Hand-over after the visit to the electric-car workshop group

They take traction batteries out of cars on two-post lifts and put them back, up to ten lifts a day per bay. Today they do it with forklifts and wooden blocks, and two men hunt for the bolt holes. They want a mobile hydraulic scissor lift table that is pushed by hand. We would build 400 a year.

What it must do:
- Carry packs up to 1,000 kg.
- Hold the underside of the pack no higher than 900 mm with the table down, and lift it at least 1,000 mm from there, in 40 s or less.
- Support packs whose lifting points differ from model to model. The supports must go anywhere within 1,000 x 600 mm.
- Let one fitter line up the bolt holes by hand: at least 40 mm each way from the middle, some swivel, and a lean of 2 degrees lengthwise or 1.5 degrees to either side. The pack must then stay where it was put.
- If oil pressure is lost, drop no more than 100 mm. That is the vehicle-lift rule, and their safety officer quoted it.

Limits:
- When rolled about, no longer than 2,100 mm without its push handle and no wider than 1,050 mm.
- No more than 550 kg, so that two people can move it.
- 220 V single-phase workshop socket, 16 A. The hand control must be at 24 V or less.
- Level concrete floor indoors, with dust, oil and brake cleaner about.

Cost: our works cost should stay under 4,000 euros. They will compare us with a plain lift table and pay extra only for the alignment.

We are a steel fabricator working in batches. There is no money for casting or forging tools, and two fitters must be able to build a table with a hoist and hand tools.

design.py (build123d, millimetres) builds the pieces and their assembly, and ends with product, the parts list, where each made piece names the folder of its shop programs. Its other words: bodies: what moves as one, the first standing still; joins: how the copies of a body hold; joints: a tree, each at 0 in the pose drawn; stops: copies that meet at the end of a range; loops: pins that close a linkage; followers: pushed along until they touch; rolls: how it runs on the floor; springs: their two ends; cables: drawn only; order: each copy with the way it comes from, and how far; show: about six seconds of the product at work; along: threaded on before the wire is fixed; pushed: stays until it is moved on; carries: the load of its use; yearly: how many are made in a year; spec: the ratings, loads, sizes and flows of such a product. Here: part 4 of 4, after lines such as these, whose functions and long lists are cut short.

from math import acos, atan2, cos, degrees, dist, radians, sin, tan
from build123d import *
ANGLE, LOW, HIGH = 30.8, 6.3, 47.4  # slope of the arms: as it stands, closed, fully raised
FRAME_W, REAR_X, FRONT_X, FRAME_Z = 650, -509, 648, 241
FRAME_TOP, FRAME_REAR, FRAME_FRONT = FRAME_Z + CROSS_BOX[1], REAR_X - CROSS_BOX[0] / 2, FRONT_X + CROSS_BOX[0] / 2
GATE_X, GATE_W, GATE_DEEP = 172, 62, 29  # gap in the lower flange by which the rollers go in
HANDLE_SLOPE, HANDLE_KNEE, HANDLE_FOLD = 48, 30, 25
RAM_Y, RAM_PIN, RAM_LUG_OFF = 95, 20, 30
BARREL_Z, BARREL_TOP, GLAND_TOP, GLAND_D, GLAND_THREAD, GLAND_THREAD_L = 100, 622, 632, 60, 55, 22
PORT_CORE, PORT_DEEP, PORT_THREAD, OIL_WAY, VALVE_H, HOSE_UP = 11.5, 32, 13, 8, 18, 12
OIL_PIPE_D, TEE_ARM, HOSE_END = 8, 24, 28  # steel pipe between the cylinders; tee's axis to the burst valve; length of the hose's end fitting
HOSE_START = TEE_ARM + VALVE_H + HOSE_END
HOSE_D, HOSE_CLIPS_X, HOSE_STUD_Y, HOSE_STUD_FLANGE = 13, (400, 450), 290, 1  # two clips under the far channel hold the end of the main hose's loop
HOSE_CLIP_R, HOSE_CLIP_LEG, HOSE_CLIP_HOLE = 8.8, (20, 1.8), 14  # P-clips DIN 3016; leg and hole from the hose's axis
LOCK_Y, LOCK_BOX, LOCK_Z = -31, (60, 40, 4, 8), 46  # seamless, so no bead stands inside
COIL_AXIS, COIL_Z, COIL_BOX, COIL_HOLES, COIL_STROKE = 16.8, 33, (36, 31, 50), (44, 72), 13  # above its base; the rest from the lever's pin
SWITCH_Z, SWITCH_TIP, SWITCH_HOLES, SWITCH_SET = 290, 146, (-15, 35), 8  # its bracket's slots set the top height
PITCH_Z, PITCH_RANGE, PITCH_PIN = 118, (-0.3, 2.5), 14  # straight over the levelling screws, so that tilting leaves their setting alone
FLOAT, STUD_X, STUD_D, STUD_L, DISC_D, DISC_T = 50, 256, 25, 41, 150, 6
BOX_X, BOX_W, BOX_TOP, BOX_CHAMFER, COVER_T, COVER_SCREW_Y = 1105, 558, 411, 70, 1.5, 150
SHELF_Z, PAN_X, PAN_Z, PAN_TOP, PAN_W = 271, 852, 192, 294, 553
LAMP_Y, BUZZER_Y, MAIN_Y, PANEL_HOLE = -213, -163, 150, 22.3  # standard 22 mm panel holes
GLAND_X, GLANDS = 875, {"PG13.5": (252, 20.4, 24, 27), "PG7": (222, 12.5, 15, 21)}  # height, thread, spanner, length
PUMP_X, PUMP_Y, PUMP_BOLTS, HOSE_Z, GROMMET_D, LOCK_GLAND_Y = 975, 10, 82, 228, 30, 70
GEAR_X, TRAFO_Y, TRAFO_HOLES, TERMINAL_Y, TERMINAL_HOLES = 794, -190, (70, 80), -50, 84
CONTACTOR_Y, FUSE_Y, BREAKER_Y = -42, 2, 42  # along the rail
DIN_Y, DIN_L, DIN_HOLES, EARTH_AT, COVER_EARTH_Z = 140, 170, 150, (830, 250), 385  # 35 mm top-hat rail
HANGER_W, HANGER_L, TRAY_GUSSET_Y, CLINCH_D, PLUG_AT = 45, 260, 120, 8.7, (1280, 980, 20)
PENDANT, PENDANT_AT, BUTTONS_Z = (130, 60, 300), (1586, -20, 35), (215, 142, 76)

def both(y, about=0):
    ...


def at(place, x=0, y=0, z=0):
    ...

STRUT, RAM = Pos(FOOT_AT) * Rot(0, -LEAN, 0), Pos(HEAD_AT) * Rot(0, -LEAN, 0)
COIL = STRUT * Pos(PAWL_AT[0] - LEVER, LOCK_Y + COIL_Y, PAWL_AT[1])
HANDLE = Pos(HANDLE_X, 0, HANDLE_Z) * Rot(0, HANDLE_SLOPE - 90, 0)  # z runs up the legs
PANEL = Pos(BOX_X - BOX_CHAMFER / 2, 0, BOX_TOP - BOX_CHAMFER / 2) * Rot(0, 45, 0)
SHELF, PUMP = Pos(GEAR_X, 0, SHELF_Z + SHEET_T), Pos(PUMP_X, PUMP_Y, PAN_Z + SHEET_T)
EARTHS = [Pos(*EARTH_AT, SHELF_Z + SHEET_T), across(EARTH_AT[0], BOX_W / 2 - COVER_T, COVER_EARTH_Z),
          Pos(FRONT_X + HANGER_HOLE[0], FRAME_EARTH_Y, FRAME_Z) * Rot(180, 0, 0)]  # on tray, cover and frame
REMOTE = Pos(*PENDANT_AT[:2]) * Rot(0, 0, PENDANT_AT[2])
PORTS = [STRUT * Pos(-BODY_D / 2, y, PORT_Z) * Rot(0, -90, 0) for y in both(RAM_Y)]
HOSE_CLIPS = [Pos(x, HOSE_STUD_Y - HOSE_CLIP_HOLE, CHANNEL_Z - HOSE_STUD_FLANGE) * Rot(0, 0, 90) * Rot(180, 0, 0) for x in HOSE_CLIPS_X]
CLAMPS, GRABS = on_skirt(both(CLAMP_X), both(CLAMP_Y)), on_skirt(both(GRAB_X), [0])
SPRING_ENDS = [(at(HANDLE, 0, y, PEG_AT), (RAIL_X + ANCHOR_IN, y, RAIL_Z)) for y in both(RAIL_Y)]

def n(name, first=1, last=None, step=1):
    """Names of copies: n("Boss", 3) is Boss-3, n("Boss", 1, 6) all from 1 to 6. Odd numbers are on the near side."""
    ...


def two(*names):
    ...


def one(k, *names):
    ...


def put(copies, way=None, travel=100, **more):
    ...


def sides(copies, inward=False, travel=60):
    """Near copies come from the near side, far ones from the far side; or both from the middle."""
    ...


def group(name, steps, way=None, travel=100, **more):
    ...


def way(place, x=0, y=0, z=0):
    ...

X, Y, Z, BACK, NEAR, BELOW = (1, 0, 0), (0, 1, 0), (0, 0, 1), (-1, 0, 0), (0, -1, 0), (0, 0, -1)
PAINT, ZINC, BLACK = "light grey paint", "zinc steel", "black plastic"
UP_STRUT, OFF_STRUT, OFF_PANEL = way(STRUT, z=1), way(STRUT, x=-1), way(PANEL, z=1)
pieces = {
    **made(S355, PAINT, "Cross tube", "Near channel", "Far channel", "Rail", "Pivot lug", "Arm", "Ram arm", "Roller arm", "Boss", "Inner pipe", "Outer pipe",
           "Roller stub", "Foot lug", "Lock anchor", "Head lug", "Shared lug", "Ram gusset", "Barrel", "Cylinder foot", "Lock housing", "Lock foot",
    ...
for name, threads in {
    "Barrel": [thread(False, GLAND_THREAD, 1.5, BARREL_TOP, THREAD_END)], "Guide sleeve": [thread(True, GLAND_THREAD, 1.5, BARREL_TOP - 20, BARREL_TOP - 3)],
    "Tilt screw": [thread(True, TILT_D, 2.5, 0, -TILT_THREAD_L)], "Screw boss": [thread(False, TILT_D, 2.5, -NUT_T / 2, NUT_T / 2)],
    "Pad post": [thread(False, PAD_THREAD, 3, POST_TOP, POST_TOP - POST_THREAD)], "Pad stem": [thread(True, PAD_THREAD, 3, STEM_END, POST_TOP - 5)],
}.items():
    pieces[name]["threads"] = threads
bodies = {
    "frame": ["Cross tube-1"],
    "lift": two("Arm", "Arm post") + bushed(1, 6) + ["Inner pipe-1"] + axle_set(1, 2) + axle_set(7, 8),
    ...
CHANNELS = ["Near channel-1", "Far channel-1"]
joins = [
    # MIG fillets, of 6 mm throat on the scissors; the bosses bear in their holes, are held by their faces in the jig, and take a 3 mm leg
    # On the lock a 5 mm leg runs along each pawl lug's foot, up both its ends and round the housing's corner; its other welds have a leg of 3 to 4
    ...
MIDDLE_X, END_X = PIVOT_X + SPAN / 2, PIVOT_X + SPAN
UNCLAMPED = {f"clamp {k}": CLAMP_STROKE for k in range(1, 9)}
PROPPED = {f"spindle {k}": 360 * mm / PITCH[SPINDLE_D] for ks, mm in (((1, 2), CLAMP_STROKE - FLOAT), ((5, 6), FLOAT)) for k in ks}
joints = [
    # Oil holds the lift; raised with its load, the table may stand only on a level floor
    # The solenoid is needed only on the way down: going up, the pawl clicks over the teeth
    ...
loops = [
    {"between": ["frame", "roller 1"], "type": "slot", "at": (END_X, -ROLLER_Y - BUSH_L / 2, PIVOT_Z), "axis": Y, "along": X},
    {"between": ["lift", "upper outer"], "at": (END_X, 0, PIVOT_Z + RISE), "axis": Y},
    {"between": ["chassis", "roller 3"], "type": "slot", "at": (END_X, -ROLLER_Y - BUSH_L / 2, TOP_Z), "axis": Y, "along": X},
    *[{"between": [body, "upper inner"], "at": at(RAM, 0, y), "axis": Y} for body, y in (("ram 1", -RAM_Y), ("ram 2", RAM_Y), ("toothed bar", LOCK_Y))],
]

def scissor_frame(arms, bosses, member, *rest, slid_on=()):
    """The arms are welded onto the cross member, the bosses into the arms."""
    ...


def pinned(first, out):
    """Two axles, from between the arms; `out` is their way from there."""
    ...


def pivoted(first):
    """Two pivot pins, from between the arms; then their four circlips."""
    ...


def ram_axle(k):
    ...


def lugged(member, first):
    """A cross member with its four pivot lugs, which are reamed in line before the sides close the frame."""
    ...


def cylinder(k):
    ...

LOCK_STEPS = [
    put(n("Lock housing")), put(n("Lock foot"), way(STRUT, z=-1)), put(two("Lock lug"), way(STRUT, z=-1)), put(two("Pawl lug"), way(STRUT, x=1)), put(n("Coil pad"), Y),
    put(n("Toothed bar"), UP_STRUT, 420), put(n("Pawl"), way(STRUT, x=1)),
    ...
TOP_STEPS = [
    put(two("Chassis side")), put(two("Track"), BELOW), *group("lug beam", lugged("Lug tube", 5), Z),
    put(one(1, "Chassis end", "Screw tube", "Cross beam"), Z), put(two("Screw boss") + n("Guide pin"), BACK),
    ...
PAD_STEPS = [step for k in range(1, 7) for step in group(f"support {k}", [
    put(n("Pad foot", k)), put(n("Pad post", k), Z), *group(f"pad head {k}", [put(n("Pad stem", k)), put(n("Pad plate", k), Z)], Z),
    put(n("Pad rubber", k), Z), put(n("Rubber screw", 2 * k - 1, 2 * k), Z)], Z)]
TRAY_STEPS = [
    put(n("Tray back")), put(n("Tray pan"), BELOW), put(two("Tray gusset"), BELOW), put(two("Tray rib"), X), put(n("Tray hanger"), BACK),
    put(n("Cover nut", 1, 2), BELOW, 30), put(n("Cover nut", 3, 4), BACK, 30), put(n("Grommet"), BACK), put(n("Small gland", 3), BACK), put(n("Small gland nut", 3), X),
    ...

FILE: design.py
order = [
    *lugged("Cross tube", 1), put(CHANNELS, X), put(n("Cross tube", 2), X), put(n("Cross strip"), BELOW), put(two("Hose stud"), BELOW),
    *[step for k in (1, 2) for step in group(f"rail {k}", [put(n("Rail", k)), put(n("Spring anchor", k), (Y, NEAR)[k - 1])], Z)],
    put(two("Bracket back"), BACK), put(two("Bracket cheek"), BACK), put(two("Bracket cap"), Z), put(two("Bracket gusset"), Z),

    *group("lower outer frame", scissor_frame(two("Roller arm"), n("Boss", 7, 10), n("Roller shaft"), put(n("Foot lug", 1, 4), BACK), put(two("Shaft post"), Z),
           *sides(n("Bush", 7, 10)), *group("near lower roller", [put(n("Roller")), put(n("Bush", 21), NEAR)], NEAR),
           *group("far lower roller", [put(n("Roller", 2)), put(n("Bush", 22), Y)], Y),
           *cylinder(1), *cylinder(2), *group("safety lock", LOCK_STEPS, UP_STRUT, 1100), *ram_axle(1), slid_on=[put(n("Lock anchor"), NEAR, 300)]),
           path=[(GATE_X - END_X, 0, 0), (0, 0, -64), (150, 0, 0), (0, 0, -15), (200, 0, 0), way(STRUT, z=-1200)]),
    put(two("Port riser"), OFF_STRUT, 30), put(one(1, "Tee", "Elbow"), OFF_STRUT, 30),
    put(n("Burst valve"), way(STRUT, z=-1), 30), put(n("Hose end"), way(STRUT, z=-1), 30),
    *[put(one(k, "Castor plate", "Swivel fork", "Brake pedal", "Swivel wheel"), BELOW) for k in (1, 2)], *[put(one(k, "Fixed fork", "Fixed wheel"), BELOW) for k in (1, 2)],
    put(n("Castor bolt", 1, 16), BELOW, 35),
    *[put([f"{name}-{k}" for k in (first, first + 1, first + 2, first + 3, first + 8, first + 9, first + 10, first + 11)], path=[(0, 0, 21), (0, out, 0)])
      for name in ("Castor washer", "Castor nut") for first, out in ((1, -120), (5, 120))],
    *group("switch unit", [put(n("Switch bracket")), put(one(1, "Limit switch", "Switch plunger"), NEAR), put(two("Switch screw"), Y)], Z),
    put(two("Bracket washer"), Z), put(two("Bracket screw"), Z),
    *group("lower inner frame", scissor_frame(two("Arm"), n("Boss", 1, 6), n("Inner pipe"), put(two("Arm post"), Z), *sides(n("Bush", 1, 6))), Z, 600),
    *pivoted(1), *pinned(1, (-300, 0, 0)), *group("top", TOP_STEPS, UP_STRUT, 600), *pinned(5, (-300, 0, 0)), *pinned(7, (300, 0, 0)), *ram_axle(2),
    put(n("Yoke"), Z), put(n("Roll bolt"), BACK), put(n("Roll washer"), X), put(n("Roll nut"), X), put(two("Levelling screw"), BELOW),
    *[step for k in (1, 2) for step in group(f"tilt {k}", [put(n("Tilt screw", k)), put(n("Tilt grip", 2 * k - 1), BACK), put(n("Tilt grip", 2 * k), X)], BELOW)],
    # The base lugs are welded to their end tube and reamed in line before the long tubes cover the axis
    *group("platform base", [put(n("End tube")), put(two("Inner tube"), X), *group("pitch beam", [put(n("End tube", 2)), put(two("Base lug"), BELOW)], X),
                             put(two("Limit plate"), Z), *sides(two("Outer tube")),
                             put(two("Thrust pad") + n("Thrust strip"), BELOW), put(n("Guide plate"), BELOW), put(n("Ball unit", 1, 16), Z)],
           path=[(-20, 0, 0), (0, 0, 200)]),
    put(n("Pitch bolt"), path=[(0, 85, 0), (0, 0, 100)]), put(n("Pitch washer"), NEAR, 30), put(n("Pitch nut"), NEAR, 30),
    *group("deck", [put(n("Deck")), put(two("Deck stud") + n("Ball plate", 1, 16), BELOW),
                    *[put(n(name, k * count - count + 1, k * count), way(p, z=out), 40) for k, p in enumerate(GRABS, 1)
                      for name, count, out in (("Grab washer", 2, 1), ("Grab handle", 1, 1), ("Grab screw", 2, -1))],
                    *[put(one(k, *names), way(p, z=out)) for k, p in enumerate(CLAMPS, 1)
                      for names, out in ((("Clamp body", "Clamp plunger"), 1), (("Clamp nut",), -1), (("Clamp spindle", "Clamp tip"), -1))]], Z),
    put(two("Limit disc"), BELOW, 40), put(two("Disc nut"), BELOW, 40),
    *PAD_STEPS, put(n("Pad washer", 1, 6), Z), put(n("Pad bolt", 1, 6), Z),
    *group("tray", TRAY_STEPS, X, 200), put(two("Hanger washer"), Z), put(n("Nut bar"), NEAR, 500), put(two("Hanger screw"), Z),
    put(n("Earth tag", 3), BELOW), put(n("Earth screw", 3), BELOW), put(two("Hose clip"), BELOW), put(two("Hose clip nut"), BELOW),
    *group("lid", [put(n("Cover")), put(n("Earth screw", 2), Y), put(n("Earth tag", 2), NEAR), put(n("Earth nut", 2), NEAR),
                   put(one(1, "Lamp", "Buzzer", "Main switch", "Main knob"), OFF_PANEL),
                   put(two("Panel nut") + n("Main contacts"), way(PANEL, z=-1), 50)], Z, 200),
    put(n("Cover screw", 1, 2), Z), put(n("Cover screw", 3, 4), X),
    *group("push handle", [put(n("Push handle")), put(two("Handle eye"), way(HANDLE, z=-1)), *sides(two("Spring peg"))], BACK),
    *sides(two("Hinge pin")), put(two("Hinge circlip"), in_place="opened"), put(two("Handle spring"), way(HANDLE, x=-1)),
    put(one(1, "Pendant", "Stop button", "Up button", "Down button", "Plug"), Z),
]


def lead(d, finish, *stations):
    """Stations are (point, direction) on the frame, or (body, point, direction)."""
    return {"d": d, "finish": finish, "through": [["frame", *s][-3:] for s in stations]}


def terminals(name, place, out=Z, **points):
    return {f"{name} {pin}": (at(place, *point), way(place, *out)) for pin, point in points.items()}


def din_terminals(name, y):
    return terminals(name, SHELF * Pos(0, DIN_Y + y), L_in=(30, 9, 50), N_in=(30, -9, 50), L_out=(-30, 9, 50), N_out=(-30, -9, 50))


def cores(name, point, direction, *pins):
    return {f"{name} {pin}": (point, direction) for pin in pins}


LARGE_Z, SMALL_Z, WALL_Y = GLANDS["PG13.5"][0], GLANDS["PG7"][0], PAN_W / 2
MAINS_END, PENDANT_END, LIMIT_END, LOCK_END = (GLAND_X, 245, LARGE_Z), (GLAND_X, -245, LARGE_Z), (GLAND_X, 245, SMALL_Z), (PAN_X + 25, LOCK_GLAND_Y, HOSE_Z)
TERMINAL = {
    **cores("mains", MAINS_END, NEAR, "L", "N", "earth"), **cores("pendant", PENDANT_END, Y, "feed", "up", "down"),
    **cores("limit", LIMIT_END, NEAR, "a", "b"), **cores("lock", LOCK_END, (1, 0, 2), "a", "b"),
    **terminals("switch", PANEL * Pos(0, MAIN_Y, -COVER_T), BELOW, L_in=(-12, 12, -45), N_in=(12, 12, -45), L_out=(-12, -12, -45), N_out=(12, -12, -45)),
    **din_terminals("breaker", BREAKER_Y), **din_terminals("fuse", FUSE_Y), **din_terminals("contactor", CONTACTOR_Y),
    **terminals("contactor", SHELF * Pos(0, DIN_Y + CONTACTOR_Y), A1=(30, -18, 50), A2=(-30, -18, 50)),
    **terminals("transformer", SHELF * Pos(0, TRAFO_Y), L=(-32, 15, 84), N=(-32, -15, 84), feed=(32, 15, 84), zero=(32, -15, 84)),
    **terminals("strip", SHELF * Pos(0, TERMINAL_Y), **{pin: (0, 13.6 * k, 12) for k, pin in enumerate(("feed", "zero", "up", "down", "coil"), -2)}),
    **terminals("motor", PUMP * Pos(-45, -110, 170), BACK, L=(0, -15), N=(0, 0), earth=(0, 15)),
    **terminals("valve", PUMP * Pos(-38, 0, 172), BACK, a=(0, -8), b=(0, 8)),
    **terminals("tray", EARTHS[0], earth=(0, -14, 1)), **terminals("cover", EARTHS[1], earth=(0, -14, 1)),
    **terminals("lamp", PANEL * Pos(0, LAMP_Y), BELOW, a=(0, -5, -42), b=(0, 5, -42)), **terminals("buzzer", PANEL * Pos(0, BUZZER_Y), BELOW, a=(0, -5, -42), b=(0, 5, -42)),
}
WIRES = {
    "brown": "mains L, switch L_in; switch L_out, breaker L_in; breaker L_out, contactor L_in; contactor L_out, motor L; breaker L_out, fuse L_in; fuse L_out, transformer L",
    "blue": "mains N, switch N_in; switch N_out, breaker N_in; breaker N_out, contactor N_in; contactor N_out, motor N; breaker N_out, transformer N",
    "green": "mains earth, tray earth; tray earth, motor earth; tray earth, cover earth; tray earth, strip zero",
    "red": "transformer feed, fuse N_in; fuse N_out, strip feed; strip feed, lamp a; strip feed, pendant feed; pendant up, strip up; strip up, limit a; limit b, strip coil; "
           "strip coil, contactor A1; pendant down, strip down; strip down, valve a; strip down, buzzer a; strip down, lock a",
    "black": "transformer zero, strip zero; lamp b, strip zero; contactor A2, strip zero; valve b, strip zero; buzzer b, strip zero; lock b, strip zero",
}
WIRE_Z = BOX_TOP - 38


def wire(colour, start, end):
    """A core that rises from one terminal, crosses under the cover and comes down on the other."""
    (a, up_a), (b, up_b) = TERMINAL[start], TERMINAL[end]
    run = tuple(Vector(b) - Vector(a))
    return lead(2.5, f"{colour} plastic", (a, up_a), (((a[0] + b[0]) / 2, (a[1] + b[1]) / 2, WIRE_Z), run), (b, tuple(-v for v in up_b)))


TEE, ELBOW = (p * Pos(0, 0, VALVE_H + HOSE_UP) for p in PORTS)
UNDER_Z, CABLE_DROP = FRAME_Z - 30, 12  # the lock's cable is tied along the main hose, this far under it


def slack(drop=0):
    """The S that follows the cylinders' feet: about 505 of hose from its end fitting to the first clip, fitted untwisted at full height; then on under the cross tube."""
    return [("barrel 1", at(STRUT, -50 - drop, -30, -85), way(STRUT, 0, 3, -1)), ((290, 175, UNDER_Z + 8 - drop), (0, 3, 1)),
            *[(at(clip, z=HOSE_CLIP_R + drop), X) for clip in HOSE_CLIPS], ((FRONT_X, 110, UNDER_Z - drop), (1, -1, 0))]


cables = [
    lead(9, "grey rubber", (PENDANT_END, NEAR), ((GLAND_X, -WALL_Y - 27, LARGE_Z), NEAR), ((870, -380, 190), (0, -0.3, -1)), ((925, -335, 100), (1, 0.5, -0.5)),
         ((1130, -260, 85), (1, 0.3, 0.05)), ((1390, -165, 160), (1, 0.4, 0.8)), ((1487, -105, 380), (0.05, 0.1, 1)), ((1540, -65, 500), (1, 0.7, 0)),
         (at(REMOTE, z=PENDANT[2] + 50), BELOW)),
    lead(9, "grey rubber", (MAINS_END, Y), ((GLAND_X, WALL_Y + 27, LARGE_Z), Y), ((850, 400, 365), (0, 0.7, 1)), ((925, 565, 485), (0.8, 1, 0.3)),
         ((1050, 690, 490), (1, 0.7, -0.1)), ((1240, 800, 250), (0.2, 0.3, -1)), (at(Pos(PLUG_AT), y=-62), Y)),
    # A rigid steel pipe 8 x 1.5 joins the cylinders, which swing as one; the hose is compact two-wire, SAE 100R16 DN6: 345 bar, least bend radius 50
    lead(OIL_PIPE_D, ZINC, ("barrel 1", at(TEE, 40), UP_STRUT), ("barrel 1", at(TEE, 40 + RAM_Y, RAM_Y), Y), ("barrel 2", at(ELBOW, 40), way(STRUT, z=-1))),
    lead(HOSE_D, "black rubber", ("barrel 1", at(TEE, x=-HOSE_START), way(TEE, x=-1)), *slack(), ((PAN_X - 20, PUMP_Y, HOSE_Z), X), ((PUMP_X - 90, PUMP_Y, HOSE_Z), X)),
    lead(6, "black rubber", ((-55, LOCK_Y, SWITCH_Z), BACK), ((-90, 100, SWITCH_Z - 20), Y), ((0, 215, UNDER_Z + 15), X), ((HOSE_CLIPS_X[1], 310, UNDER_Z + 15), X),
         ((FRONT_X, 200, UNDER_Z + 15), X), ((830, 320, SMALL_Z), (1, 0.5, 0)), ((GLAND_X, WALL_Y + 21, SMALL_Z), NEAR), (LIMIT_END, NEAR)),
    lead(5, "black rubber", ("lock", at(COIL, -COIL_BOX[0] / 2, 0, COIL_Z + 20), OFF_STRUT), ("lock", at(STRUT, -45, 20, 380), way(STRUT, z=-1)),
         ("lock", at(STRUT, -45, 20, 200), way(STRUT, z=-1)), ("barrel 1", at(TEE, -HOSE_START, 0, CABLE_DROP + 4), way(TEE, x=-1)), *slack(CABLE_DROP),
         ((PAN_X - 30, LOCK_GLAND_Y, HOSE_Z), X), (LOCK_END, X)),
    lead(2.5, "green plastic", (at(EARTHS[2], 0, -14, 1), BELOW), ((PAN_X - 20, PUMP_Y + 6, HOSE_Z + 6), X), ((PAN_X + 12, PUMP_Y + 6, HOSE_Z + 6), X),
         ((PAN_X + 25, EARTH_AT[1] / 2, FRAME_TOP), Y), (TERMINAL["tray earth"][0], BELOW)),
    *[wire(colour, *ends.split(", ")) for colour, runs in WIRES.items() for ends in runs.split("; ")],
]

product = {
    "name": "Scissor lift table for battery packs", "yearly": 400, "pieces": pieces, "bodies": bodies, "joins": joins, "joints": joints, "loops": loops,
    "stops": [{"joint": "lift", "at": LOW - ANGLE, "between": ["Arm post-1", "Ram arm-1"]}, {"joint": "lift", "at": LOW - ANGLE, "between": ["Arm post-3", "Roller arm-1"]},
              {"joint": "lift", "at": HIGH - ANGLE, "between": ["Stop ring-1", "Guide sleeve-1"]},
              {"joint": "handle", "at": 0, "between": ["Handle eye-1", "Bracket cap-1"]}, {"joint": "handle", "at": HANDLE_FOLD, "between": ["Handle eye-1", "Bracket back-1"]},
              {"joint": "pitch", "at": PITCH_RANGE[1], "between": ["Guide plate-1", "Guide pin-1"]}],
    "followers": [{"joint": "pitch", "between": ["Thrust strip-1", *two("Tilt screw")], "toward": -1},
                  {"joint": "pawl", "between": ["Pawl lever-1", "Plunger pin-1"], "pushed": True},
                  {"joint": "limit switch", "between": ["Switch plunger-1", "Lock anchor-1"], "toward": -1}],
    "springs": [{"copy": f"Handle spring-{k}", "from": ["handle", a], "to": ["frame", b]} for k, (a, b) in enumerate(SPRING_ENDS, 1)]
               + [{"copy": "Plunger spring-1", "from": ["solenoid", at(COIL, z=13)], "to": ["lock", at(COIL, z=COIL_Z)]}],
    "cables": cables, "order": order,
    "rolls": {"along": X, "wheels": [[f"{kind.lower()} {k}", f"{kind}-{k}"] for kind in ("Swivel wheel", "Fixed wheel") for k in (1, 2)]},
    "show": [{"move": move, "seconds": seconds} for seconds, move in (
        (0.3, {"down button": 2, "solenoid": COIL_STROKE}), (1.3, {"lift": LOW - ANGLE}), (0.2, {"down button": 0, "up button": 2}), (2, {"lift": HIGH - ANGLE}),
        (0.2, {"up button": 0, **UNCLAMPED}), (0.4, {"float": FLOAT}), (0.4, {**PROPPED, **{f"clamp {k}": 0 for k in range(3, 9)}}),
        (0.3, {**dict.fromkeys(PROPPED, 0), **UNCLAMPED}), (0.4, {"float": 0}),
        (0.2, {"down button": 2, **dict.fromkeys(UNCLAMPED, 0)}), (0.8, {"lift": 0}), (0.2, {"down button": 0, "solenoid": 0}))],
    "carries": [{"on": n("Pad rubber", 1, 6), "newtons": 11800}],
    "spec": {"grams": 460000, "volts": 220, "watts": 750, "loads": [{"in": barrel, "bar": 230} for barrel in two("Barrel")],
             "flows": [{"of": "oil", "bar": 230, "in": at(fitting, z=-5), "out": at(STRUT, 0, y, BARREL_Z + 30), "bore": 5} for fitting, y in zip((TEE, ELBOW), both(RAM_Y))]},
}
